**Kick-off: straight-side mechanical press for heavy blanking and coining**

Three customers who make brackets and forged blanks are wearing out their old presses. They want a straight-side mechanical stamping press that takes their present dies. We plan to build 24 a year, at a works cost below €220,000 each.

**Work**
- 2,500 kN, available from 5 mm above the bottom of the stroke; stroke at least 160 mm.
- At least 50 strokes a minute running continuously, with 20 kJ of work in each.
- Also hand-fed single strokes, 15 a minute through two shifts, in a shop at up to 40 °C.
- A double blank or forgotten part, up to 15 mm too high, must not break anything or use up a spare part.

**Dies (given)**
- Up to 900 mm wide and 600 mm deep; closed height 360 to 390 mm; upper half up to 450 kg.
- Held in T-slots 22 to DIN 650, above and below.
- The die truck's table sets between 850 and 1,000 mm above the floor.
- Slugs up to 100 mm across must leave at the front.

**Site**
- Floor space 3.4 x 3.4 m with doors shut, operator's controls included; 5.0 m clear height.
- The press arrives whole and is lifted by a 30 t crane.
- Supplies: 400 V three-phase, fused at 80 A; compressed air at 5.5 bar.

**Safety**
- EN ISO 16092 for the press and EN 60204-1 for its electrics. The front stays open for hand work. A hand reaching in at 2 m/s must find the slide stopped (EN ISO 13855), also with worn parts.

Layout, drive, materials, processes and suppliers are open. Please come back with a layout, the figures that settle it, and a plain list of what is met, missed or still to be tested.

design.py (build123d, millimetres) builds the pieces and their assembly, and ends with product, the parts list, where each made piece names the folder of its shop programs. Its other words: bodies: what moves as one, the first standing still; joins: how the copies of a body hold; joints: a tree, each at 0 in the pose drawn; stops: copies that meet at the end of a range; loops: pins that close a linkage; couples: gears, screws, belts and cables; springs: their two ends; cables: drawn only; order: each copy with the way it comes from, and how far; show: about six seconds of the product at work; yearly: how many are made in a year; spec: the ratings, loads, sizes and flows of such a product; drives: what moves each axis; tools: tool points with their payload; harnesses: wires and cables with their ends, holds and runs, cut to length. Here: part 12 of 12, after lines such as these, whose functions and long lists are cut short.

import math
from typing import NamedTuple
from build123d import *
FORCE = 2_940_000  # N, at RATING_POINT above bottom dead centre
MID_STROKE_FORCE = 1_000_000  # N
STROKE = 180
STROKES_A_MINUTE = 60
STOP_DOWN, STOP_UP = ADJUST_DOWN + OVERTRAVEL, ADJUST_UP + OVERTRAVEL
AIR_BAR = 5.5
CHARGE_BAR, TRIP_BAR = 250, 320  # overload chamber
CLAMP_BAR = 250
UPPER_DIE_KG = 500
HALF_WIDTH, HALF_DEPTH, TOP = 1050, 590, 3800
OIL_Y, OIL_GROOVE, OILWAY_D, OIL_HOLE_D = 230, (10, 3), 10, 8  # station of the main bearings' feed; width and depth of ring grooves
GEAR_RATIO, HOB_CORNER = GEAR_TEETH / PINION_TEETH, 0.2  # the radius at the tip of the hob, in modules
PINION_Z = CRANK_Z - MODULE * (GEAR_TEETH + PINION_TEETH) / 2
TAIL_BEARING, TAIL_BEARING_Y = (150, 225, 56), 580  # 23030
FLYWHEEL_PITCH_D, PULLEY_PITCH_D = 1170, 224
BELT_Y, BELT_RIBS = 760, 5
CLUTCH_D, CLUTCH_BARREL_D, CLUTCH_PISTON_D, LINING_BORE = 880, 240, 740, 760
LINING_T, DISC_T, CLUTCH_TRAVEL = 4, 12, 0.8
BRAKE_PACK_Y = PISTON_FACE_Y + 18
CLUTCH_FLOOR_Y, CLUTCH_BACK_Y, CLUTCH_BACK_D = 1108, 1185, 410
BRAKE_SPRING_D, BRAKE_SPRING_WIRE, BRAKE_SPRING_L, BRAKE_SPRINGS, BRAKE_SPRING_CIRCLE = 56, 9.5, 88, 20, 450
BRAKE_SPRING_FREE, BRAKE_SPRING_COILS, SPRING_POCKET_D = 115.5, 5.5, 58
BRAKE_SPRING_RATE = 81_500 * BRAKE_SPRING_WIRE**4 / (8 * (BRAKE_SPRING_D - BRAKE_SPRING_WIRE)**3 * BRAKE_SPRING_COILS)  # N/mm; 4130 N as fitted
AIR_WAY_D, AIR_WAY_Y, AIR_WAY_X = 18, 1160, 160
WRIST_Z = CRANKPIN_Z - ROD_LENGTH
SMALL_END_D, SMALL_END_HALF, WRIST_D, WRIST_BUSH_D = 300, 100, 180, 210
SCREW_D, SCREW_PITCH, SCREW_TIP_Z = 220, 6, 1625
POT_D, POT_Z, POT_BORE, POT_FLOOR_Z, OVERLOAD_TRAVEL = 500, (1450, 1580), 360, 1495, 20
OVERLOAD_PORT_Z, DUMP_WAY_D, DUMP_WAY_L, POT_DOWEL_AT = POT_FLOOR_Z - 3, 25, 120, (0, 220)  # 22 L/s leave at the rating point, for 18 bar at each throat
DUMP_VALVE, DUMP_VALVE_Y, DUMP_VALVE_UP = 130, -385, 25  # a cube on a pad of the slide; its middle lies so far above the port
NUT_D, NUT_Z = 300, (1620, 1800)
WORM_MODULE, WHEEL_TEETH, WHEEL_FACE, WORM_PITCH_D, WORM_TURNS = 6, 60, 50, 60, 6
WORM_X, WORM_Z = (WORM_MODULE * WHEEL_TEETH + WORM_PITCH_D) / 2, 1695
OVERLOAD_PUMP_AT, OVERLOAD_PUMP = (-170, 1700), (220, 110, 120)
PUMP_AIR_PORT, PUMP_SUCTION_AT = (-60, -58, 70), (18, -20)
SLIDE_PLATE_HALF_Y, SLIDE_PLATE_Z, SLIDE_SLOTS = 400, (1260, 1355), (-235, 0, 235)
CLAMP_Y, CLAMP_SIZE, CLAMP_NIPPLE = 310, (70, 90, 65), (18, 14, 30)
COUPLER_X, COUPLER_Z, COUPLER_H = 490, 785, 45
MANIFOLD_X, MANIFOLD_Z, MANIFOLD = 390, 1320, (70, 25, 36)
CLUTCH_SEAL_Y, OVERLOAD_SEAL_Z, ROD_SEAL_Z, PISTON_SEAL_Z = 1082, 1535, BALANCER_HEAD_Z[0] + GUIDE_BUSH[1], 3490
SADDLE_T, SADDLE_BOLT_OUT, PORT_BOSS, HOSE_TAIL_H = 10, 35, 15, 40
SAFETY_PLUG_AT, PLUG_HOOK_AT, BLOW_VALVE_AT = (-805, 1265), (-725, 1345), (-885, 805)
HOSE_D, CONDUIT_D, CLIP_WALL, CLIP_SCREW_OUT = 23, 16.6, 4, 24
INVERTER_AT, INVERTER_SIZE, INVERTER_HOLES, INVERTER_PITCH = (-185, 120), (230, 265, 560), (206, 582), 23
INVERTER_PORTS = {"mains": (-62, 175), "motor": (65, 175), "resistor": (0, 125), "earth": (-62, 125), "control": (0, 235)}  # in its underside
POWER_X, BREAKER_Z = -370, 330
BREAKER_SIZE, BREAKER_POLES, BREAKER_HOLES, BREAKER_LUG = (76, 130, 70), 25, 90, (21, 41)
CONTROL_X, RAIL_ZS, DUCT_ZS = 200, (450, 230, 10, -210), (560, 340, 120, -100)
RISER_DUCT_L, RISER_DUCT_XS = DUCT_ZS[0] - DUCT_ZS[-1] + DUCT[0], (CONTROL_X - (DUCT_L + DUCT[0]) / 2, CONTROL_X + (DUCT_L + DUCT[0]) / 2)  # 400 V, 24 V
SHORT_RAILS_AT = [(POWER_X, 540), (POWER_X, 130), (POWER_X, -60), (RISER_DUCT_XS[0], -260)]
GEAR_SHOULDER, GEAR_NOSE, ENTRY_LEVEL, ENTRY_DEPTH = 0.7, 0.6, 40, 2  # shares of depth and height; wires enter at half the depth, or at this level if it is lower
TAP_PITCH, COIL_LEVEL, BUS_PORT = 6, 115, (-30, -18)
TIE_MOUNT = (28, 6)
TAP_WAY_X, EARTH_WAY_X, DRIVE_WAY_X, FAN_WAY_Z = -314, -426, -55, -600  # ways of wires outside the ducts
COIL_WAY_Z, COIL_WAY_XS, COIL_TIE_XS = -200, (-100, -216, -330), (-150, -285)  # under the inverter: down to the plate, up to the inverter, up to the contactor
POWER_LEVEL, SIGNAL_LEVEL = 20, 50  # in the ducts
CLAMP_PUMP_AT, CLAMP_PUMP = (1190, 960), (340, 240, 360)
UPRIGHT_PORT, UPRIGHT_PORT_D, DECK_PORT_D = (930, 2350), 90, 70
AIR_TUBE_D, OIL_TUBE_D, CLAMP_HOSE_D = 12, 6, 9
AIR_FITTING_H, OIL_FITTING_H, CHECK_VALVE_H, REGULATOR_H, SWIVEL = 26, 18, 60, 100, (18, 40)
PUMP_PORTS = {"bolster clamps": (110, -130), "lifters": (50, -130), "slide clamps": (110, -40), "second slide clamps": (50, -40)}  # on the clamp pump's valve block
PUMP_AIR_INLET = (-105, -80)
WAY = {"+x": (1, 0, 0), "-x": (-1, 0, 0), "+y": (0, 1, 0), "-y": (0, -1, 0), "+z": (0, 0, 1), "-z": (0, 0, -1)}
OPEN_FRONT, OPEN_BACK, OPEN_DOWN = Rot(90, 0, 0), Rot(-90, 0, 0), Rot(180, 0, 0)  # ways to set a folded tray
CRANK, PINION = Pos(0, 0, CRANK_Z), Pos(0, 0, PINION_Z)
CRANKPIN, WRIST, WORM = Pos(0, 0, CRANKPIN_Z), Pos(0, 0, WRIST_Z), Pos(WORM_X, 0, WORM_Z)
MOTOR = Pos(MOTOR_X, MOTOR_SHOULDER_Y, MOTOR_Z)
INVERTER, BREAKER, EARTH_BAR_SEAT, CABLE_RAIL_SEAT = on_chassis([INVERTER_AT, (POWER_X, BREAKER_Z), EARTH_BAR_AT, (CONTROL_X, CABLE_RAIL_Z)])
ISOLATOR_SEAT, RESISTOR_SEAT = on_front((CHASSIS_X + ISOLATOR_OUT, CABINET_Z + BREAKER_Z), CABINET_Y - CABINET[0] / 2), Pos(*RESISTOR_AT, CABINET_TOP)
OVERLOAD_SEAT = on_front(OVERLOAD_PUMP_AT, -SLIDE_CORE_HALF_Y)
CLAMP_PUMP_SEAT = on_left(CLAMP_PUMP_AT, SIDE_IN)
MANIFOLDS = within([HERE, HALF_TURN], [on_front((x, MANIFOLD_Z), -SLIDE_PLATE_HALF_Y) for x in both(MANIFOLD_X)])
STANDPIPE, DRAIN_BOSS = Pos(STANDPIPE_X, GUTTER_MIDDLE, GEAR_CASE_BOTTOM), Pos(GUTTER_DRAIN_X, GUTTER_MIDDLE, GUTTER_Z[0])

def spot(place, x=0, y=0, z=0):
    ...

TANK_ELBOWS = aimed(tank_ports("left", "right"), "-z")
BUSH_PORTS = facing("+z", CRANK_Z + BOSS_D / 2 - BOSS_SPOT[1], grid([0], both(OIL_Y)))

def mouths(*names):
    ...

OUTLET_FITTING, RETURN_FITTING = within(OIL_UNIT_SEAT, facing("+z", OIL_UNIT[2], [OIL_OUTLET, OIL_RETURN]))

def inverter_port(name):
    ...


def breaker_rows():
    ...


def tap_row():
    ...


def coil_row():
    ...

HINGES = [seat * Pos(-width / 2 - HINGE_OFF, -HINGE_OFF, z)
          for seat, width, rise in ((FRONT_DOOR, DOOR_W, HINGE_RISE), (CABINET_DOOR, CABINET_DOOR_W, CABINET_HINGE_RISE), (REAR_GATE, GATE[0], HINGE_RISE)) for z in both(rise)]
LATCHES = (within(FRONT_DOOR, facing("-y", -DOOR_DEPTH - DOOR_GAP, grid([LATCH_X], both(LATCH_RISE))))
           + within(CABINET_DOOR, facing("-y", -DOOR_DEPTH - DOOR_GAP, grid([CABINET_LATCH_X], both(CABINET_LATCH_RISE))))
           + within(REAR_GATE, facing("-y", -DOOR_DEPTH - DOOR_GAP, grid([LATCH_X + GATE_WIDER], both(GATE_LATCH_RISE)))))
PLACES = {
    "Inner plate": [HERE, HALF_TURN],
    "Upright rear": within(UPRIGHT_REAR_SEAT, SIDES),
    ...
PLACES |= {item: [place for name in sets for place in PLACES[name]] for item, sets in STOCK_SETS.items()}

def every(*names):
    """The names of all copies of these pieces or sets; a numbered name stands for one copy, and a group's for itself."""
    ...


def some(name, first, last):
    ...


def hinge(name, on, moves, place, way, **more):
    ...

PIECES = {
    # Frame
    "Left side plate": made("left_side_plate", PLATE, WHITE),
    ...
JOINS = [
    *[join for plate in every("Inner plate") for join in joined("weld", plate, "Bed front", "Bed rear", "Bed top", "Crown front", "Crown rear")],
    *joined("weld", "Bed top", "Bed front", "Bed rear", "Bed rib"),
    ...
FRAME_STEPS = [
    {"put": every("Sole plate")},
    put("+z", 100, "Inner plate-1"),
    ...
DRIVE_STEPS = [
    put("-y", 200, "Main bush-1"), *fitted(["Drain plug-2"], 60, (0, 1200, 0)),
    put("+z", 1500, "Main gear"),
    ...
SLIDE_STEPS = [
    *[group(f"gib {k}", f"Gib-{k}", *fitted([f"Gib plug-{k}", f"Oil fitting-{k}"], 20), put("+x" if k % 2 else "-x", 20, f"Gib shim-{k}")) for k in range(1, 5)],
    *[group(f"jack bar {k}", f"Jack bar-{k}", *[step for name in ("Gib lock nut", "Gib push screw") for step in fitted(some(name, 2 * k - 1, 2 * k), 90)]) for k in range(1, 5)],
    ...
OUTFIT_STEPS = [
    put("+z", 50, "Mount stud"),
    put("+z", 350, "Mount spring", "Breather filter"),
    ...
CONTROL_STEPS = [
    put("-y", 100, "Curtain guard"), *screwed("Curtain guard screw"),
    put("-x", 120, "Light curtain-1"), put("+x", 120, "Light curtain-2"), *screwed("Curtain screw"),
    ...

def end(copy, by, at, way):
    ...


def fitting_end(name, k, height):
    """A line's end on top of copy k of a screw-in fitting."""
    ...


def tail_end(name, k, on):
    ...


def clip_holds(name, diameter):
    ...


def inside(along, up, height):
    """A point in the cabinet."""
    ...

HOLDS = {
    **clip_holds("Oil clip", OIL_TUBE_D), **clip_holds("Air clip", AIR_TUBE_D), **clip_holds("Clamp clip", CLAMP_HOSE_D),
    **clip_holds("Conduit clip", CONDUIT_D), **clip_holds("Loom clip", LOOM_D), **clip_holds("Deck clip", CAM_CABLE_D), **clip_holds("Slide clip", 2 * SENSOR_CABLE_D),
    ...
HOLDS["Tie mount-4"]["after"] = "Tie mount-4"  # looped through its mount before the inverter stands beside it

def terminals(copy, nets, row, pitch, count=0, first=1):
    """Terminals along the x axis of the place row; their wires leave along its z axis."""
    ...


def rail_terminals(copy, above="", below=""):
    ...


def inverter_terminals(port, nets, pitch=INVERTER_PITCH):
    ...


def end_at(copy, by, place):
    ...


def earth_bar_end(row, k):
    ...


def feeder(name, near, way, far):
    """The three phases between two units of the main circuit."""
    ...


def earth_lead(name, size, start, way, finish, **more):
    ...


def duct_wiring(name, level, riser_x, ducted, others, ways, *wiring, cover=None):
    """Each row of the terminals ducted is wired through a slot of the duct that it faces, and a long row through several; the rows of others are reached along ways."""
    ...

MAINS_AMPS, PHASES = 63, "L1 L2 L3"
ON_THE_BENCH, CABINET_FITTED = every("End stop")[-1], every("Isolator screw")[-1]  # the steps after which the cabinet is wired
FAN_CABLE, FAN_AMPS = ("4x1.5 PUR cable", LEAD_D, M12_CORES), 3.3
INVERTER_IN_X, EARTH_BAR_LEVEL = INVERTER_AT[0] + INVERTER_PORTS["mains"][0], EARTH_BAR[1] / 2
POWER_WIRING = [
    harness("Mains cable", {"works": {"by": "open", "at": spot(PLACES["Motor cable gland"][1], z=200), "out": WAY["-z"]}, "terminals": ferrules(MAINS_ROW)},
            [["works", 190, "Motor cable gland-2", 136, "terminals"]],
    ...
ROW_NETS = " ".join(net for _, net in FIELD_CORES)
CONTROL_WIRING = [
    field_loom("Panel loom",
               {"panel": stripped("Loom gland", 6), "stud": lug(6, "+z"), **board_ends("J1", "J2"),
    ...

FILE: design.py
# ---- On the chassis plate, which is wired on the bench

def drive_ways():
    """From the lowest duct, tied to the plate under the inverter, to its control terminals and the contactor's coil."""
    (down, fork, up), tied, port = COIL_WAY_XS, TIE_MOUNT[1] + 3, INVERTER_PORTS["control"][1]

    def below(*corners):
        return [inside(along, COIL_WAY_Z, height) for along, height in corners]

    start = [inside(along, DUCT_ZS[-1], SIGNAL_LEVEL) for along in (RISER_DUCT_XS[0], DRIVE_WAY_X)]
    return [[*start, *below((DRIVE_WAY_X, SIGNAL_LEVEL), (down, SIGNAL_LEVEL), (down, tied)), "Tie mount-15", *below((fork, tied))],
            [*below((fork, tied), (fork, port), (INVERTER_AT[0], port)), "inverter"],
            [*below((fork, tied)), "Tie mount-16", *below((up, tied), (up, COIL_LEVEL), (POWER_X, COIL_LEVEL)), "contactor"]]


BRANCH_TERMINALS = [  # earth terminals are earthed through their rail
    *rail_terminals("Circuit breaker-1", below="SET_1 SET_2 SET_3"),
    *rail_terminals("Circuit breaker-2", below="PUMP_1 PUMP_2 PUMP_3"),
    *rail_terminals("Circuit breaker-3", below="FAN_1 FAN_2 FAN_3"),
    *rail_terminals("Circuit breaker-4", below="SUPPLY_1 SUPPLY_2 SUPPLY_3"),
    *rail_terminals("Power supply-1", below="SUPPLY_1 SUPPLY_2 SUPPLY_3 PE"),
    *rail_terminals("Motor starter-1", "SET_1 SET_2 SET_3", "SET_U SET_V SET_W - - - BRAKE_1 BRAKE_2"),
    *rail_terminals("Motor starter-2", "PUMP_1 PUMP_2 PUMP_3", "PUMP_U PUMP_V PUMP_W"),
]
SUPPLY_TERMINALS = [terminal for copy in every("Power supply", "Load protector") for terminal in rail_terminals(copy, "SUPPLY+ - SUPPLY-")]
CONTROL_TERMINALS = [
    *rail_terminals("Load protector-1", below="+24V +24V_OUT 0V 0V +24V_FAN"),
    *rail_terminals("Motor starter-1", "- - - - SET_UP SET_DOWN 0V SETTER_OK"),
    *rail_terminals("Motor starter-2", "- - - - PUMP_RUN - 0V PUMP_OK"),
    *rail_terminals("Safety relay-1", "+24V 0V STOP_A0 STOP_A2 STOP_B0 STOP_B2 STOP_RESET", "+24V_OUT COIL_0 +24V_OUT TORQUE_0 +24V_OUT ENABLE_0 +24V_OUT MOTION"),
    *rail_terminals("Safety relay-2", "+24V 0V GUARD_A0 GUARD_A4 GUARD_B0 GUARD_B4 GUARD_RESET", "COIL_0 COIL TORQUE_0 TORQUE ENABLE_0 ENABLE"),
    *rail_terminals("Press controller-1", "+24V 0V ENABLE VALVE_1 VALVE_2 CURTAIN_TEST STROKING",
                    "PERMIT MODE_INCH MODE_RUN RUN_L_NO RUN_L_NC RUN_R_NO RUN_R_NC CURTAIN_1 CURTAIN_2 CAM_1 CAM_2 SPOOL_1 SPOOL_2 AIR_OK TOP_STOP CONTINUOUS"),
    *rail_terminals("Controller-1", "+24V 0V ANGLE_A ANGLE_B STROKING DRIVE_READY SETTER_OK PUMP_OK LIMIT_UP LIMIT_DOWN OVERLOAD_OK LOAD_OK - - - - HEIGHT MOTOR_AMPS",
                    "MOTION PERMIT DRIVE_RUN SET_UP SET_DOWN PUMP_RUN BLOW_1 BLOW_2 - - - SPEED"),
    *rail_terminals("Signal module-1", "INCH FAULT_RESET EJECT BALANCE_OK OIL_LEVEL OIL_FLOW CLAMPS_OK LINING_OK FAN_OK",
                    "+24V_OUT 0V RESET GUARD_RESET CLAMP_BOLSTER CLAMP_SLIDE LIFT CHARGE LOAD_CAM"),
    *[terminal for copy, net in zip(every("Potential block"), ("+24V ", "+24V_OUT ", "0V ")) for terminal in rail_terminals(copy, 13 * net, 13 * net)],
    *rail_terminals("Terminal row-1", ROW_NETS.replace(" PE", " 0V", 1).replace(" PE", " -")),  # the first earth terminal earths the 0 V
]
CHASSIS_WIRING = [
    feeder("Breaker feed", rail_terminals("Mains terminals-1", below="- " + PHASES), [],
           terminals("Breaker pads-1", PHASES, BREAKER * OPEN_FRONT * breaker_rows()[0], BREAKER_POLES)),
    feeder("Block feed", terminals("Breaker pads-1", PHASES, BREAKER * OPEN_FRONT * breaker_rows()[1], BREAKER_POLES), [], rail_terminals("Distribution block-1", PHASES)),
    feeder("Contactor feed", rail_terminals("Distribution block-1", below=PHASES), [], rail_terminals("Contactor-1", PHASES)),
    feeder("Inverter feed", rail_terminals("Contactor-1", below=PHASES), [inside(POWER_X, -300, ENTRY_LEVEL), inside(INVERTER_IN_X, -300, INVERTER_PORTS["mains"][1])],
           inverter_terminals("mains", PHASES)),
    earth_lead("Mains earth", 25, end_at("Mains terminals-1", "ferrule", Pos(rail_terminals("Mains terminals-1", below="PE")[0].at) * OPEN_DOWN),
               [inside(-394, 470, 31), inside(EARTH_WAY_X, 410, 10.5), "Tie mount-2", "Tie mount-3", inside(EARTH_WAY_X, -400, 10.5), inside(-316, -400, EARTH_BAR_LEVEL)],
               earth_bar_end(0, 1), after=ON_THE_BENCH),
    earth_lead("Inverter earth", 16, end_at("Inverter-1", "ferrule", INVERTER * inverter_port("earth")),
               [inside(INVERTER_IN_X, -230, INVERTER_PORTS["earth"][1]), inside(INVERTER_IN_X, -230, EARTH_BAR_LEVEL)], earth_bar_end(0, 4), after=ON_THE_BENCH),
    duct_wiring("Tap wiring", POWER_LEVEL, RISER_DUCT_XS[0], [terminal for copy in every("Circuit breaker") for terminal in rail_terminals(copy, PHASES)],
                {"taps": terminals("Distribution block-1", 4 * "L1 " + 4 * "L2 " + 4 * "L3 ", PLACES["Distribution block"][0] * tap_row(), TAP_PITCH)},
                [["taps", inside(*SHORT_RAILS_AT[1], 130), inside(TAP_WAY_X, SHORT_RAILS_AT[1][1], 130), inside(TAP_WAY_X, SHORT_RAILS_AT[1][1], 14), "Tie mount-1",
                  inside(TAP_WAY_X, DUCT_ZS[0], 14), inside(RISER_DUCT_XS[0], DUCT_ZS[0], POWER_LEVEL)]], "2.5 mm2 black", 1.6, ["Distribution block-1"],
                cover="sleeve"),  # short and sleeved, as the breakers are at its far end: EN 60204-1, 7.2.8
    duct_wiring("Branch wiring", POWER_LEVEL, RISER_DUCT_XS[0], BRANCH_TERMINALS,
                {"motor terminals": rail_terminals("Motor terminals-1", "FAN_1 FAN_2 FAN_3 PE SET_U SET_V SET_W BRAKE_1 BRAKE_2 - PUMP_U PUMP_V PUMP_W")},
                [[inside(RISER_DUCT_XS[0], DUCT_ZS[-1], POWER_LEVEL), "motor terminals"]], "1.5 mm2 black", 1.6, [], {"PE": ("1.5 mm2 green-yellow", 0)}),
    duct_wiring("Supply link", SIGNAL_LEVEL, RISER_DUCT_XS[1], SUPPLY_TERMINALS, {}, [], "2.5 mm2 dark blue", 12),
    duct_wiring("Control wiring", SIGNAL_LEVEL, RISER_DUCT_XS[1], CONTROL_TERMINALS,
                {"inverter": inverter_terminals("control", "TORQUE 0V DRIVE_RUN DRIVE_READY SPEED MOTOR_AMPS", TAP_PITCH),
                 "contactor": terminals("Contactor-1", "COIL 0V RESET STOP_RESET", PLACES["Contactor"][0] * coil_row(), TAP_PITCH)},
                drive_ways(), "0.5 mm2 dark blue", 0.5, every("Potential block"), {"+24V_FAN": ("1 mm2 dark blue", FAN_AMPS)}),
]


# ---- Air, oil and hydraulics

def line(name, kind, start, length, way, finish, holds=()):
    """One hose (kind, diameter) between two ends, led along the points of way."""
    hose = {"kind": kind[0], "d": kind[1], "from": "start", "to": "finish"}
    return {"name": name, "ends": {"start": start, "finish": finish}, "holds": dict(holds), "runs": [{"via": ["start", length, *way, "finish"]}], "cables": [hose]}


def clamp_end(k):
    return end(f"Die clamp-{k}", "fitting", spot(PLACES["Die clamp"][k - 1], 0, -CLAMP_SIZE[1] / 2 - CLAMP_NIPPLE[1], CLAMP_NIPPLE[2]), "-y" if k < 5 else "+y")


def pump_end(port):
    x, z = PUMP_PORTS[port]
    return end("Clamp pump-1", "fitting", spot(CLAMP_PUMP_SEAT, x, -CLAMP_PUMP[1], z), "-x")


def tube(name, kind, start, way, finish, after=None):
    """A tube or hose; way gives its free lengths, the points that it is led along, and the clips and glands that hold it."""
    holds = {step: HOLDS[step] for step in way if isinstance(step, str)}
    return line(name, kind, start, way[0], way[1:], finish, holds=holds) | ({"after": after} if after else {})


def oil_tube(name, outlet, way, point):
    """From an outlet of the metering block to a lubrication point; laid before the roof goes on."""
    return tube(name, OIL_TUBE, fitting_end("Metering fitting", outlet, OIL_FITTING_H), way, fitting_end("Oil fitting", point, OIL_FITTING_H), every("Oil clip screw")[-1])


def air_end(k):
    return fitting_end("Air fitting", k, AIR_FITTING_H)


CLAMP_CORNERS = [(-1, -1, 1), (1, -1, 2), (1, 1, 6), (-1, 1, 5)]  # side, front or rear, and the number of the bolster's clamp there
AIR_HOSE, CLUTCH_HOSE, CLAMP_HOSE = ("black rubber air hose 23x13", HOSE_D), ("black rubber air hose 35x25", 35), ("black hydraulic hose 9x4, 400 bar", CLAMP_HOSE_D)
AIR_TUBE, FEED_TUBE, OIL_TUBE = ("black PU air hose 12x8", AIR_TUBE_D), ("black PA oil hose 12x9", AIR_TUBE_D), ("white PA oil hose 6x4", OIL_TUBE_D)

FLUID_LINES = [
    line("Clutch hose", CLUTCH_HOSE, tail_end("Clutch hose tail", 1, "Clutch valve-1"),
         2100, [(-880, 480, 3080), (-880, 330, 2700), (-920, 430, 2400), (-UPRIGHT_PORT[0], HALF_DEPTH, UPRIGHT_PORT[1]), (-915, 900, 2390), (-820, 1200, 2430), "grommet", 460],
         tail_end("Clutch hose tail", 2, "Quick exhaust valve-1") | {"fitted_in_place": True},
         holds={"grommet": {"by": "Grommet-1", "at": spot(PLACES["Grommet"][0]), "along": WAY["+x"]}}),
    line("Overload hose", CLAMP_HOSE, end("Overload pump-1", "fitting", tuple((OVERLOAD_SEAT * Pos(OVERLOAD_PUMP[0] / 4, 20 - OVERLOAD_PUMP[1], 0)).position), "-y"),
         285, [(-85, -490, 1720), (-25, -490, 1715)], tail_end("Overload hose tail", 1, "Dump valve-1")),
    line("Overload suction", OIL_TUBE, fitting_end("Oil fitting", 8, OIL_FITTING_H), 275, [(-270, -470, 1670), (-180, -480, 1680)],
         end("Overload pump-1", "fitting", spot(OVERLOAD_SEAT, PUMP_SUCTION_AT[0], 20 - OVERLOAD_PUMP[1], PUMP_SUCTION_AT[1]), "-y")),
    line("Receiver hose", AIR_HOSE, tail_end("Hose tail", 1, "Balance tank-1"),
         860, [(-580, -330, 4260), (-680, -440, 4060), (-680, -390, 3880), "Hose clip-1", 502, "Hose clip-2", 645],
         tail_end("Hose tail", 2, "Surge tank-1"), holds=clip_holds("Hose clip", HOSE_D)),
    *[line(f"Bolster clamp hose {k}", CLAMP_HOSE, fitting_end("Clamp coupler", k, COUPLER_H), 410, [(side * 470, way * 570, 800), (side * 440, way * 540, 920)], clamp_end(clamp))
      for k, (side, way, clamp) in enumerate(CLAMP_CORNERS, 1)],
    *[line(f"Slide clamp hose {k}", CLAMP_HOSE, end(f"Clamp manifold-{k}", "fitting", spot(MANIFOLDS[k - 1], 0, -MANIFOLD[1] / 2, -MANIFOLD[2] / 2), "-z"),
           440, [(side * 380, way * 425, 1170), (side * 300, way * 460, 1130), (side * 240, way * 450, 1200)], clamp_end(clamp + 2))
      for k, (side, way, clamp) in enumerate(CLAMP_CORNERS, 1)],
    # Hydraulics
    tube("Bolster clamp feed", CLAMP_HOSE, pump_end("bolster clamps"), [670, (690, 960, 780), (650, 680, 700), "Clamp clip-2", 352, "Clamp clip-1", 380, (-50, 620, 740)],
         fitting_end("Clamp hose tail", 1, HOSE_TAIL_H)),
    tube("Lifter feed", CLAMP_HOSE, pump_end("lifters"), [775, (660, 1020, 740), (660, 700, 640), "Clamp clip-4", 352, "Clamp clip-3", 530, (-120, 650, 700)],
         fitting_end("Clamp hose tail", 2, HOSE_TAIL_H)),
    tube("Slide clamp feed", CLAMP_HOSE, pump_end("slide clamps"),
         [925, (700, 1020, 1050), (760, 780, 1500), "Hose gland-1", 610, (800, 460, 1620), (780, 430, 1850), "Hose gland-2", 795, (330, 425, 1810)],
         end("Clamp swivel-1", "fitting", spot(PLACES["Clamp swivel"][0], SWIVEL[1], 0, SWIVEL[0]), "+z")),
    tube("Second slide clamp feed", CLAMP_HOSE, pump_end("second slide clamps"),
         [980, (700, 1110, 1050), (820, 820, 1480), "Hose gland-3", 755, (860, 460, 1650), (820, 430, 1960), "Hose gland-4", 990, (230, 425, 1900)],
         end("Clamp swivel-2", "fitting", spot(PLACES["Clamp swivel"][1], SWIVEL[1], 0, SWIVEL[0]), "+z")),
    # Air
    tube("Clutch air", AIR_TUBE, fitting_end("Check valve", 1, CHECK_VALVE_H),
         [355, "Air clip-1", 602, "Air clip-2", 940, (-930, 1280, 2720), (-790, 920, 2880), "Tube gland-7", 300], air_end(5)),
    tube("Balancer air", AIR_TUBE, fitting_end("Balance regulator", 1, REGULATOR_H), [640, "Tube gland-1", 2630, (-950, 350, 1650), (-880, 50, 2400), (-860, 10, 3600)],
         air_end(4)),
    tube("Ejector air", AIR_TUBE, air_end(1), [775, "Tube gland-2", 1605, (-890, 0, 1400), (-885, -340, 1250), (-885, -420, 880)], air_end(6)),
    tube("Overload pump air", AIR_TUBE, air_end(3), [755, "Tube gland-3", 1535, (-840, 200, 1650), (-820, -350, 2200), "Tube gland-5", 890, (-270, -400, 2250)],
         end("Overload pump-1", "fitting", spot(OVERLOAD_SEAT, *PUMP_AIR_PORT), "+z")),
    tube("Clamp pump air", AIR_TUBE, air_end(2),
         [630, (-900, 1190, 1250), (-740, 1320, 1080), "Air clip-3", 575, (-660, 1380, 580), "Air clip-4", 452, "Air clip-5", 452, "Air clip-6", 695, (860, 1320, 560)],
         end("Clamp pump-1", "fitting", spot(CLAMP_PUMP_SEAT, *PUMP_AIR_INLET, -CLAMP_PUMP[2] / 2), "-z")),
    # Oil
    tube("Oil feed", FEED_TUBE, fitting_end("Feed fitting", 1, AIR_FITTING_H),
         [1355, (-790, 1000, 1000), (-790, 800, 1480), "Tube gland-4", 2345, (-770, 380, 1700), (-760, 200, 2600), (-790, OIL_Y, 3450), "Tube gland-6", 575],
         fitting_end("Feed fitting", 2, AIR_FITTING_H)),
    *[oil_tube(f"Gib oil {k}", outlet, [430, (side * 250, 245, 3390), f"Oil clip-{2 * k - 1}", 722, f"Oil clip-{2 * k}", 525, (side * 330, 258, 2240), (side * 430, 272, 2110)], k)
      for k, side, outlet in ((1, 1, 1), (2, -1, 4))],
    *[oil_tube(f"Gib oil {k}", outlet, [790, (side * 230, 150, 3470), (side * 280, -170, 3440), f"Oil clip-{2 * k - 1}", 602, f"Oil clip-{2 * k}", 690, (side * 350, -270, 2200)],
               k)
      for k, side, outlet in ((3, 1, 2), (4, -1, 5))],
    oil_tube("Front bush oil", 6, [850, (-160, 150, 3520), (-110, -140, 3480), (0, -OIL_Y, 3300)], 5),
    oil_tube("Rear bush oil", 7, [215], 6),
    oil_tube("Gear oil", 3, [250, (150, 170, 3520)], 7),
]
LANYARD = [  # from the safety plug to its cleat
    [((SAFETY_PLUG_AT[0] + 21, -635, SAFETY_PLUG_AT[1] + 21), (1, 0, 1)), ((PLUG_HOOK_AT[0] - 11, -610, PLUG_HOOK_AT[1] + 32), WAY["+x"])],
]

MOTOR_TORQUE = 194  # N m, at 1475 rpm
SETTER_TORQUE, SETTER_RPM, SETTER_EFFICIENCY = 24, 280, 0.03  # N m; worm and self-locking screw together
POT_AREA = math.pi / 4 * POT_BORE**2
BELT_RATIO = FLYWHEEL_PITCH_D / PULLEY_PITCH_D
CLUTCH_THRUST = AIR_BAR / 10 * math.pi / 4 * (CLUTCH_PISTON_D**2 - CLUTCH_BARREL_D**2)  # N
BRAKE_THRUST = BRAKE_SPRINGS * BRAKE_SPRING_RATE * (BRAKE_SPRING_FREE - BRAKE_SPRING_L + CLUTCH_TRAVEL)  # N, with the clutch closed
LINING_FRICTION = 0.35
# The rated force asks 29.5 kN m of the clutch, with the friction of the bushes; it holds 36, and 31 at the 5 bar of the pressure switch.
# The brake gives 24 kN m, and 20 at the wear limit.
CLUTCH_TORQUE = 2 * LINING_FRICTION * (CLUTCH_THRUST - BRAKE_THRUST) * (CLUTCH_D + LINING_BORE) / 4000  # N m

product = {
    "name": "Straight-side single-point mechanical press, 300 t",
    "yearly": 24,
    "pieces": PIECES,
    "bodies": {
        "frame": every("Left side plate"),
        "crankshaft": every("Crankshaft", "Main gear", "End plate", "End plate screw", "Cam driver", "Oldham disc", "Cam switch shaft", "Oilway plug-1"),
        "rod": every("Connecting rod", "Rod cap", "Big end shell", "Shell dowel", "Cap dowel", "Wrist bush", "Rod bolt"),
        "slide": every("Slide", "Slide plate", "Slide plate screw", "Side liner", "Side liner screw", "Face liner", "Face liner screw", "Nut retainer", "Guide key",
                       "Guide key screw", "Retainer screw", "Overload cylinder", "Overload hose tail", "Overload pump", "Overload pump screw", "Worm bearing outer",
                       "Worm cover", "Worm cover screw", "Setter motor", "Setter motor bolt", "Clamp manifold", "Manifold screw",
                       "Die clamp-3", "Die clamp-4", "Die clamp-7", "Die clamp-8", "Balancer rod", "Balancer piston", "Balancer piston seal", "Piston nut",
                       "Stop ring", "Sensor bracket", "Sensor bracket screw", "Limit sensor", *some("Sensor nut", 1, 4), "Way wiper", "Wiper screw", "Oil spout",
                       "Clamp swivel", *some("Oilway plug", 2, 3), *some("Plate dowel", 1, 2), "Slide box", "Slide box screw", "Slide clip", "Slide clip screw",
                       "Stop ring screw", "Retainer shim", "Plate dowel-5", "Dump valve", "Dump valve screw", "Dump valve O-ring", "Overload tank", "Overload tank screw",
                       "Tank O-ring", "Oil fitting-8", "Worm cover O-ring", "Setter O-ring", "Manifold O-ring", *some("Oilway plug", 6, 9)),
        "screw": every("Adjusting screw", "Wrist pin", "Keeper plate", "Keeper bolt", "Limit dog", "Dog screw"),
        "overload piston": every("Overload piston", "Overload seal"),
        "nut": every("Worm wheel nut", "Nut key", "Worm wheel"),
        "worm": every("Worm", "Worm bearing inner", "Setter motor shaft"),
        "pinion": every("Pinion shaft", "Nose bearing inner", "Nose circlip", "Tail bearing inner", "Seal sleeve", "Flywheel bearing inner", "Bearing spacer", "Sleeve O-ring",
                        "Clutch hub", "Piston pin", "Brake spring", "Clutch cylinder", "Clutch screw", "Shaft end screw", "Union rotor", "Hub O-ring", "Air way plug"),
        "clutch piston": every("Clutch piston", "Piston bush", "Clutch outer seal", "Clutch inner seal"),
        "flywheel": every("Flywheel", "Flywheel bearing outer", "Drive pin", "Friction disc-1", "Friction lining-1", "Friction lining-2", "Round bush-1", "Slotted bush-1"),
        "rotor": every("Main motor shaft", "Motor pulley", "Pulley washer", "Pulley bolt"),
        "front door": every("Front door", *some("Hinge socket half", 1, 2), *some("Latch housing", 1, 2), *some("Latch nut", 1, 2),
                            "Door seal", "Actuator pad-1", "Door actuator-1", *some("Door switch screw", 3, 4)),
        "rear gate": every("Rear gate", *some("Hinge socket half", 5, 6), *some("Latch housing", 5, 6), *some("Latch nut", 5, 6), "Gate pane", "Gate pane screw",
                           "Gate pane nut", "Actuator pad-2", "Door actuator-2", *some("Gate switch screw", 3, 4)),
        "cabinet door": every("Cabinet door", *some("Hinge socket half", 3, 4), *some("Latch housing", 3, 4), *some("Latch nut", 3, 4), "Cabinet seal",
                              "Filter fan", "Fan impeller", "Inlet mat", "Outlet grille", "Outlet mat", "Earth stud-2", "Tie mount-9", "Tie mount-17"),
        "isolator": every("Isolator handle"),
        **{name: [f"Latch insert-{k}", f"Latch cam-{k}"]
           for k, name in enumerate(("lower latch", "upper latch", "cabinet latch", "upper cabinet latch", "gate latch", "upper gate latch"), 1)},
    },
    "joins": JOINS,
    "joints": [
        hinge("crank", "frame", "crankshaft", CRANK, "+y"),
        hinge("big end", "crankshaft", "rod", CRANKPIN, "+y"),
        {"name": "stroke", "type": "slide", "on": "frame", "moves": "screw", "at": (0, 0, WRIST_Z), "axis": WAY["+z"], "range": [0, STROKE]},
        {"name": "shut height", "type": "slide", "on": "screw", "moves": "slide", "at": (0, 0, NUT_Z[1]), "axis": WAY["+z"], "range": [-STOP_DOWN, STOP_UP]},
        {"name": "overload", "type": "slide", "on": "slide", "moves": "overload piston", "at": (0, 0, OVERLOAD_SEAL_Z), "axis": WAY["-z"], "range": [0, OVERLOAD_TRAVEL]},
        hinge("adjusting nut", "slide", "nut", Pos(0, 0, WORM_Z), "+z"),
        hinge("worm", "slide", "worm", WORM, "+y"),
        hinge("pinion", "frame", "pinion", PINION * Pos(0, TAIL_BEARING_Y, 0), "+y"),
        {"name": "clutch", "type": "slide", "on": "pinion", "moves": "clutch piston", "at": (0, BRAKE_PACK_Y, PINION_Z), "axis": WAY["-y"], "range": [0, CLUTCH_TRAVEL]},
        hinge("flywheel", "frame", "flywheel", PINION * Pos(0, BELT_Y, 0), "+y"),
        hinge("motor", "frame", "rotor", MOTOR, "+y"),
        hinge("front door", "frame", "front door", HINGES[0], "-z", range=[0, 165], after={"lower latch": 90, "upper latch": 90}, holds_by="hand"),
        hinge("cabinet door", "frame", "cabinet door", HINGES[2], "-z", range=[0, 165], after={"cabinet latch": 90, "upper cabinet latch": 90}, holds_by="hand"),
        hinge("lower latch", "front door", "lower latch", LATCHES[0], "-y", range=[0, 90], holds_by=["Latch housing-1", "Latch insert-1"]),
        hinge("upper latch", "front door", "upper latch", LATCHES[1], "-y", range=[0, 90], holds_by=["Latch housing-2", "Latch insert-2"]),
        hinge("cabinet latch", "cabinet door", "cabinet latch", LATCHES[2], "+x", range=[0, 90], holds_by=["Latch housing-3", "Latch insert-3"]),
        hinge("upper cabinet latch", "cabinet door", "upper cabinet latch", LATCHES[3], "+x", range=[0, 90], holds_by=["Latch housing-4", "Latch insert-4"]),
        hinge("rear gate", "frame", "rear gate", HINGES[4], "-z", range=[0, 165], after={"gate latch": 90, "upper gate latch": 90}, holds_by="hand"),
        hinge("gate latch", "rear gate", "gate latch", LATCHES[4], "+y", range=[0, 90], holds_by=["Latch housing-5", "Latch insert-5"]),
        hinge("upper gate latch", "rear gate", "upper gate latch", LATCHES[5], "+y", range=[0, 90], holds_by=["Latch housing-6", "Latch insert-6"]),
        hinge("isolator", "frame", "isolator", ISOLATOR_SEAT, "-y", range=[0, 90], holds_by=["Isolator plate-1", "Isolator handle-1"]),
    ],
    "stops": [
        {"joint": "shut height", "at": -STOP_DOWN, "between": ["Guide key-1", "Adjusting screw-1"]},
        {"joint": "overload", "at": OVERLOAD_TRAVEL, "between": ["Overload piston-1", "Overload cylinder-1"]},
    ],
    "loops": [{"between": ["rod", "screw"], "at": (0, 0, WRIST_Z), "axis": WAY["+y"]}],
    "couples": [
        {"follows": "pinion", "drive": "crank", "ratio": -GEAR_RATIO, "between": ["Pinion shaft-1", "Main gear-1"]},
        {"follows": "flywheel", "drive": "pinion", "ratio": 1, "between": ["Friction lining-1", "Clutch hub-1"], "friction": True},
        {"follows": "motor", "drive": "flywheel", "between": ["Motor pulley-1", "Flywheel-1"], "belt": "Drive belt-1"},
        {"follows": "adjusting nut", "drive": "shut height", "ratio": 360 / SCREW_PITCH, "between": ["Worm wheel nut-1", "Adjusting screw-1"]},
        {"follows": "worm", "drive": "adjusting nut", "ratio": -WHEEL_TEETH, "between": ["Worm-1", "Worm wheel-1"]},
    ],
    "springs": [{"copy": copy, "from": ["pinion", tuple(place.position)], "to": ["clutch piston", tuple((place * Pos(0, 0, BRAKE_SPRING_L)).position)]}
                for copy, place in zip(every("Brake spring"), PLACES["Brake spring"])],
    "drives": [
        # The peak at the crank is what the clutch draws from the flywheel.
        {"joint": "crank", "by": ["Main motor-1", "Main motor shaft-1"], "rated": round(MOTOR_TORQUE * BELT_RATIO * GEAR_RATIO),
         "peak": round(CLUTCH_TORQUE * GEAR_RATIO), "speed": 6 * STROKES_A_MINUTE, "brake": True},
        {"joint": "shut height", "by": ["Setter motor-1", "Setter motor shaft-1"],
         "rated": round(SETTER_TORQUE * WHEEL_TEETH * SETTER_EFFICIENCY * 2000 * math.pi / SCREW_PITCH),
         "peak": round(2 * SETTER_TORQUE * WHEEL_TEETH * SETTER_EFFICIENCY * 2000 * math.pi / SCREW_PITCH), "speed": SETTER_RPM / WHEEL_TEETH * SCREW_PITCH / 60, "brake": True},
        {"joint": "clutch", "by": ["Clutch cylinder-1", "Clutch piston-1"], "rated": round(CLUTCH_THRUST), "peak": round(CLUTCH_THRUST), "speed": 30, "brake": False},
        # The pump lifts the piston and charges it; the dump valve lets it go at the peak.
        {"joint": "overload", "by": ["Overload cylinder-1", "Overload piston-1"], "rated": round(CHARGE_BAR / 10 * POT_AREA), "peak": round(TRIP_BAR / 10 * POT_AREA),
         "speed": 1, "brake": False},
    ],
    "tools": [{"on": "Slide plate-1", "at": (0, 0, SLIDE_PLATE_Z[0]), "payload_kg": UPPER_DIE_KG}],
    "harnesses": POWER_WIRING + CONTROL_WIRING + FLUID_LINES + CHASSIS_WIRING,
    "cables": [{"d": 6, "finish": "black rubber", "through": [["frame", at, way] for at, way in cord]} for cord in LANYARD],
    "order": FRAME_STEPS + DRIVE_STEPS + SLIDE_STEPS + OUTFIT_STEPS + CONTROL_STEPS,
    "show": [
        {"move": {"lower latch": 90, "upper latch": 90}, "seconds": 0.4},
        {"move": {"front door": 100}, "seconds": 0.8},
        {"move": {"shut height": 30}, "seconds": 1},
        {"move": {"front door": 0}, "seconds": 0.8},
        {"move": {"lower latch": 0, "upper latch": 0}, "seconds": 0.4},
        {"move": {"clutch": CLUTCH_TRAVEL}, "seconds": 0.1},
        {"move": {"crank": 1080}, "seconds": 3, "steady": True},
        {"move": {"clutch": 0}, "seconds": 0.1},
    ],
    "spec": {
        "grams": 25_000_000,
        "size": [2970, 2950, 4400],  # with ladder and two-hand stand
        "volts": 400,
        "watts": 31500,
        "work": [{"drive": "crank", "by": "motor", "out": "stroke", "travel": STROKE, "newtons": MID_STROKE_FORCE, "rated": round(1000 * CLUTCH_TORQUE * GEAR_RATIO)}],
        "loads": [{"on": "Bolster-1", "newtons": FORCE, "way": WAY["-z"]},
                  {"in": "Overload cylinder-1", "bar": TRIP_BAR}, *[{"in": copy, "bar": AIR_BAR} for copy in every("Clutch cylinder", "Balancer barrel")]],
        "flows": [
            {"of": "air", "bar": AIR_BAR, "in": spot(PLACES["Air inlet"][0], z=30), "out": spot(PLACES["Check valve"][0], z=50), "bore": 8},
            {"of": "air", "bar": AIR_BAR, "in": spot(PLACES["Clutch hose tail"][1], z=30), "out": (AIR_WAY_X, CLUTCH_FLOOR_Y + 2, PINION_Z), "bore": 14},
            *[{"of": "air", "bar": AIR_BAR, "in": spot(TANK_ELBOWS[k]), "out": spot(mouths("Balancer way")[k], z=-2), "bore": 19} for k in (0, 1)],
            {"of": "oil", "bar": 5, "in": spot(BUSH_PORTS[0], z=10), "out": (0, 0, WRIST_Z + WRIST_D / 2 + 8), "bore": 3},
            {"of": "oil", "bar": 0, "in": spot(DRAIN_BOSS, z=-2), "out": spot(RETURN_FITTING), "bore": 20},
            {"of": "oil", "bar": CLAMP_BAR, "in": spot(PLACES["Clamp hose tail"][0], z=30), "out": spot(PLACES["Clamp coupler"][0], z=35), "bore": 3},
            *[{"of": "oil", "bar": CLAMP_BAR, "in": spot(PLACES["Clamp swivel"][k], z=-20), "out": spot(mouths(way)[0], z=-2), "bore": 4}
              for k, way in enumerate(("Slide gallery", "Second front gallery"))],
            {"of": "oil", "bar": TRIP_BAR, "in": (0, 30 - POT_BORE / 2, OVERLOAD_PORT_Z), "out": (0, DUMP_VALVE_Y - 20, OVERLOAD_PORT_Z), "bore": DUMP_WAY_D - 1},
        ],
        "mates": [["Bolster-1", "T-slot 22"], ["Slide plate-1", "T-slot 22"]],
    },
}
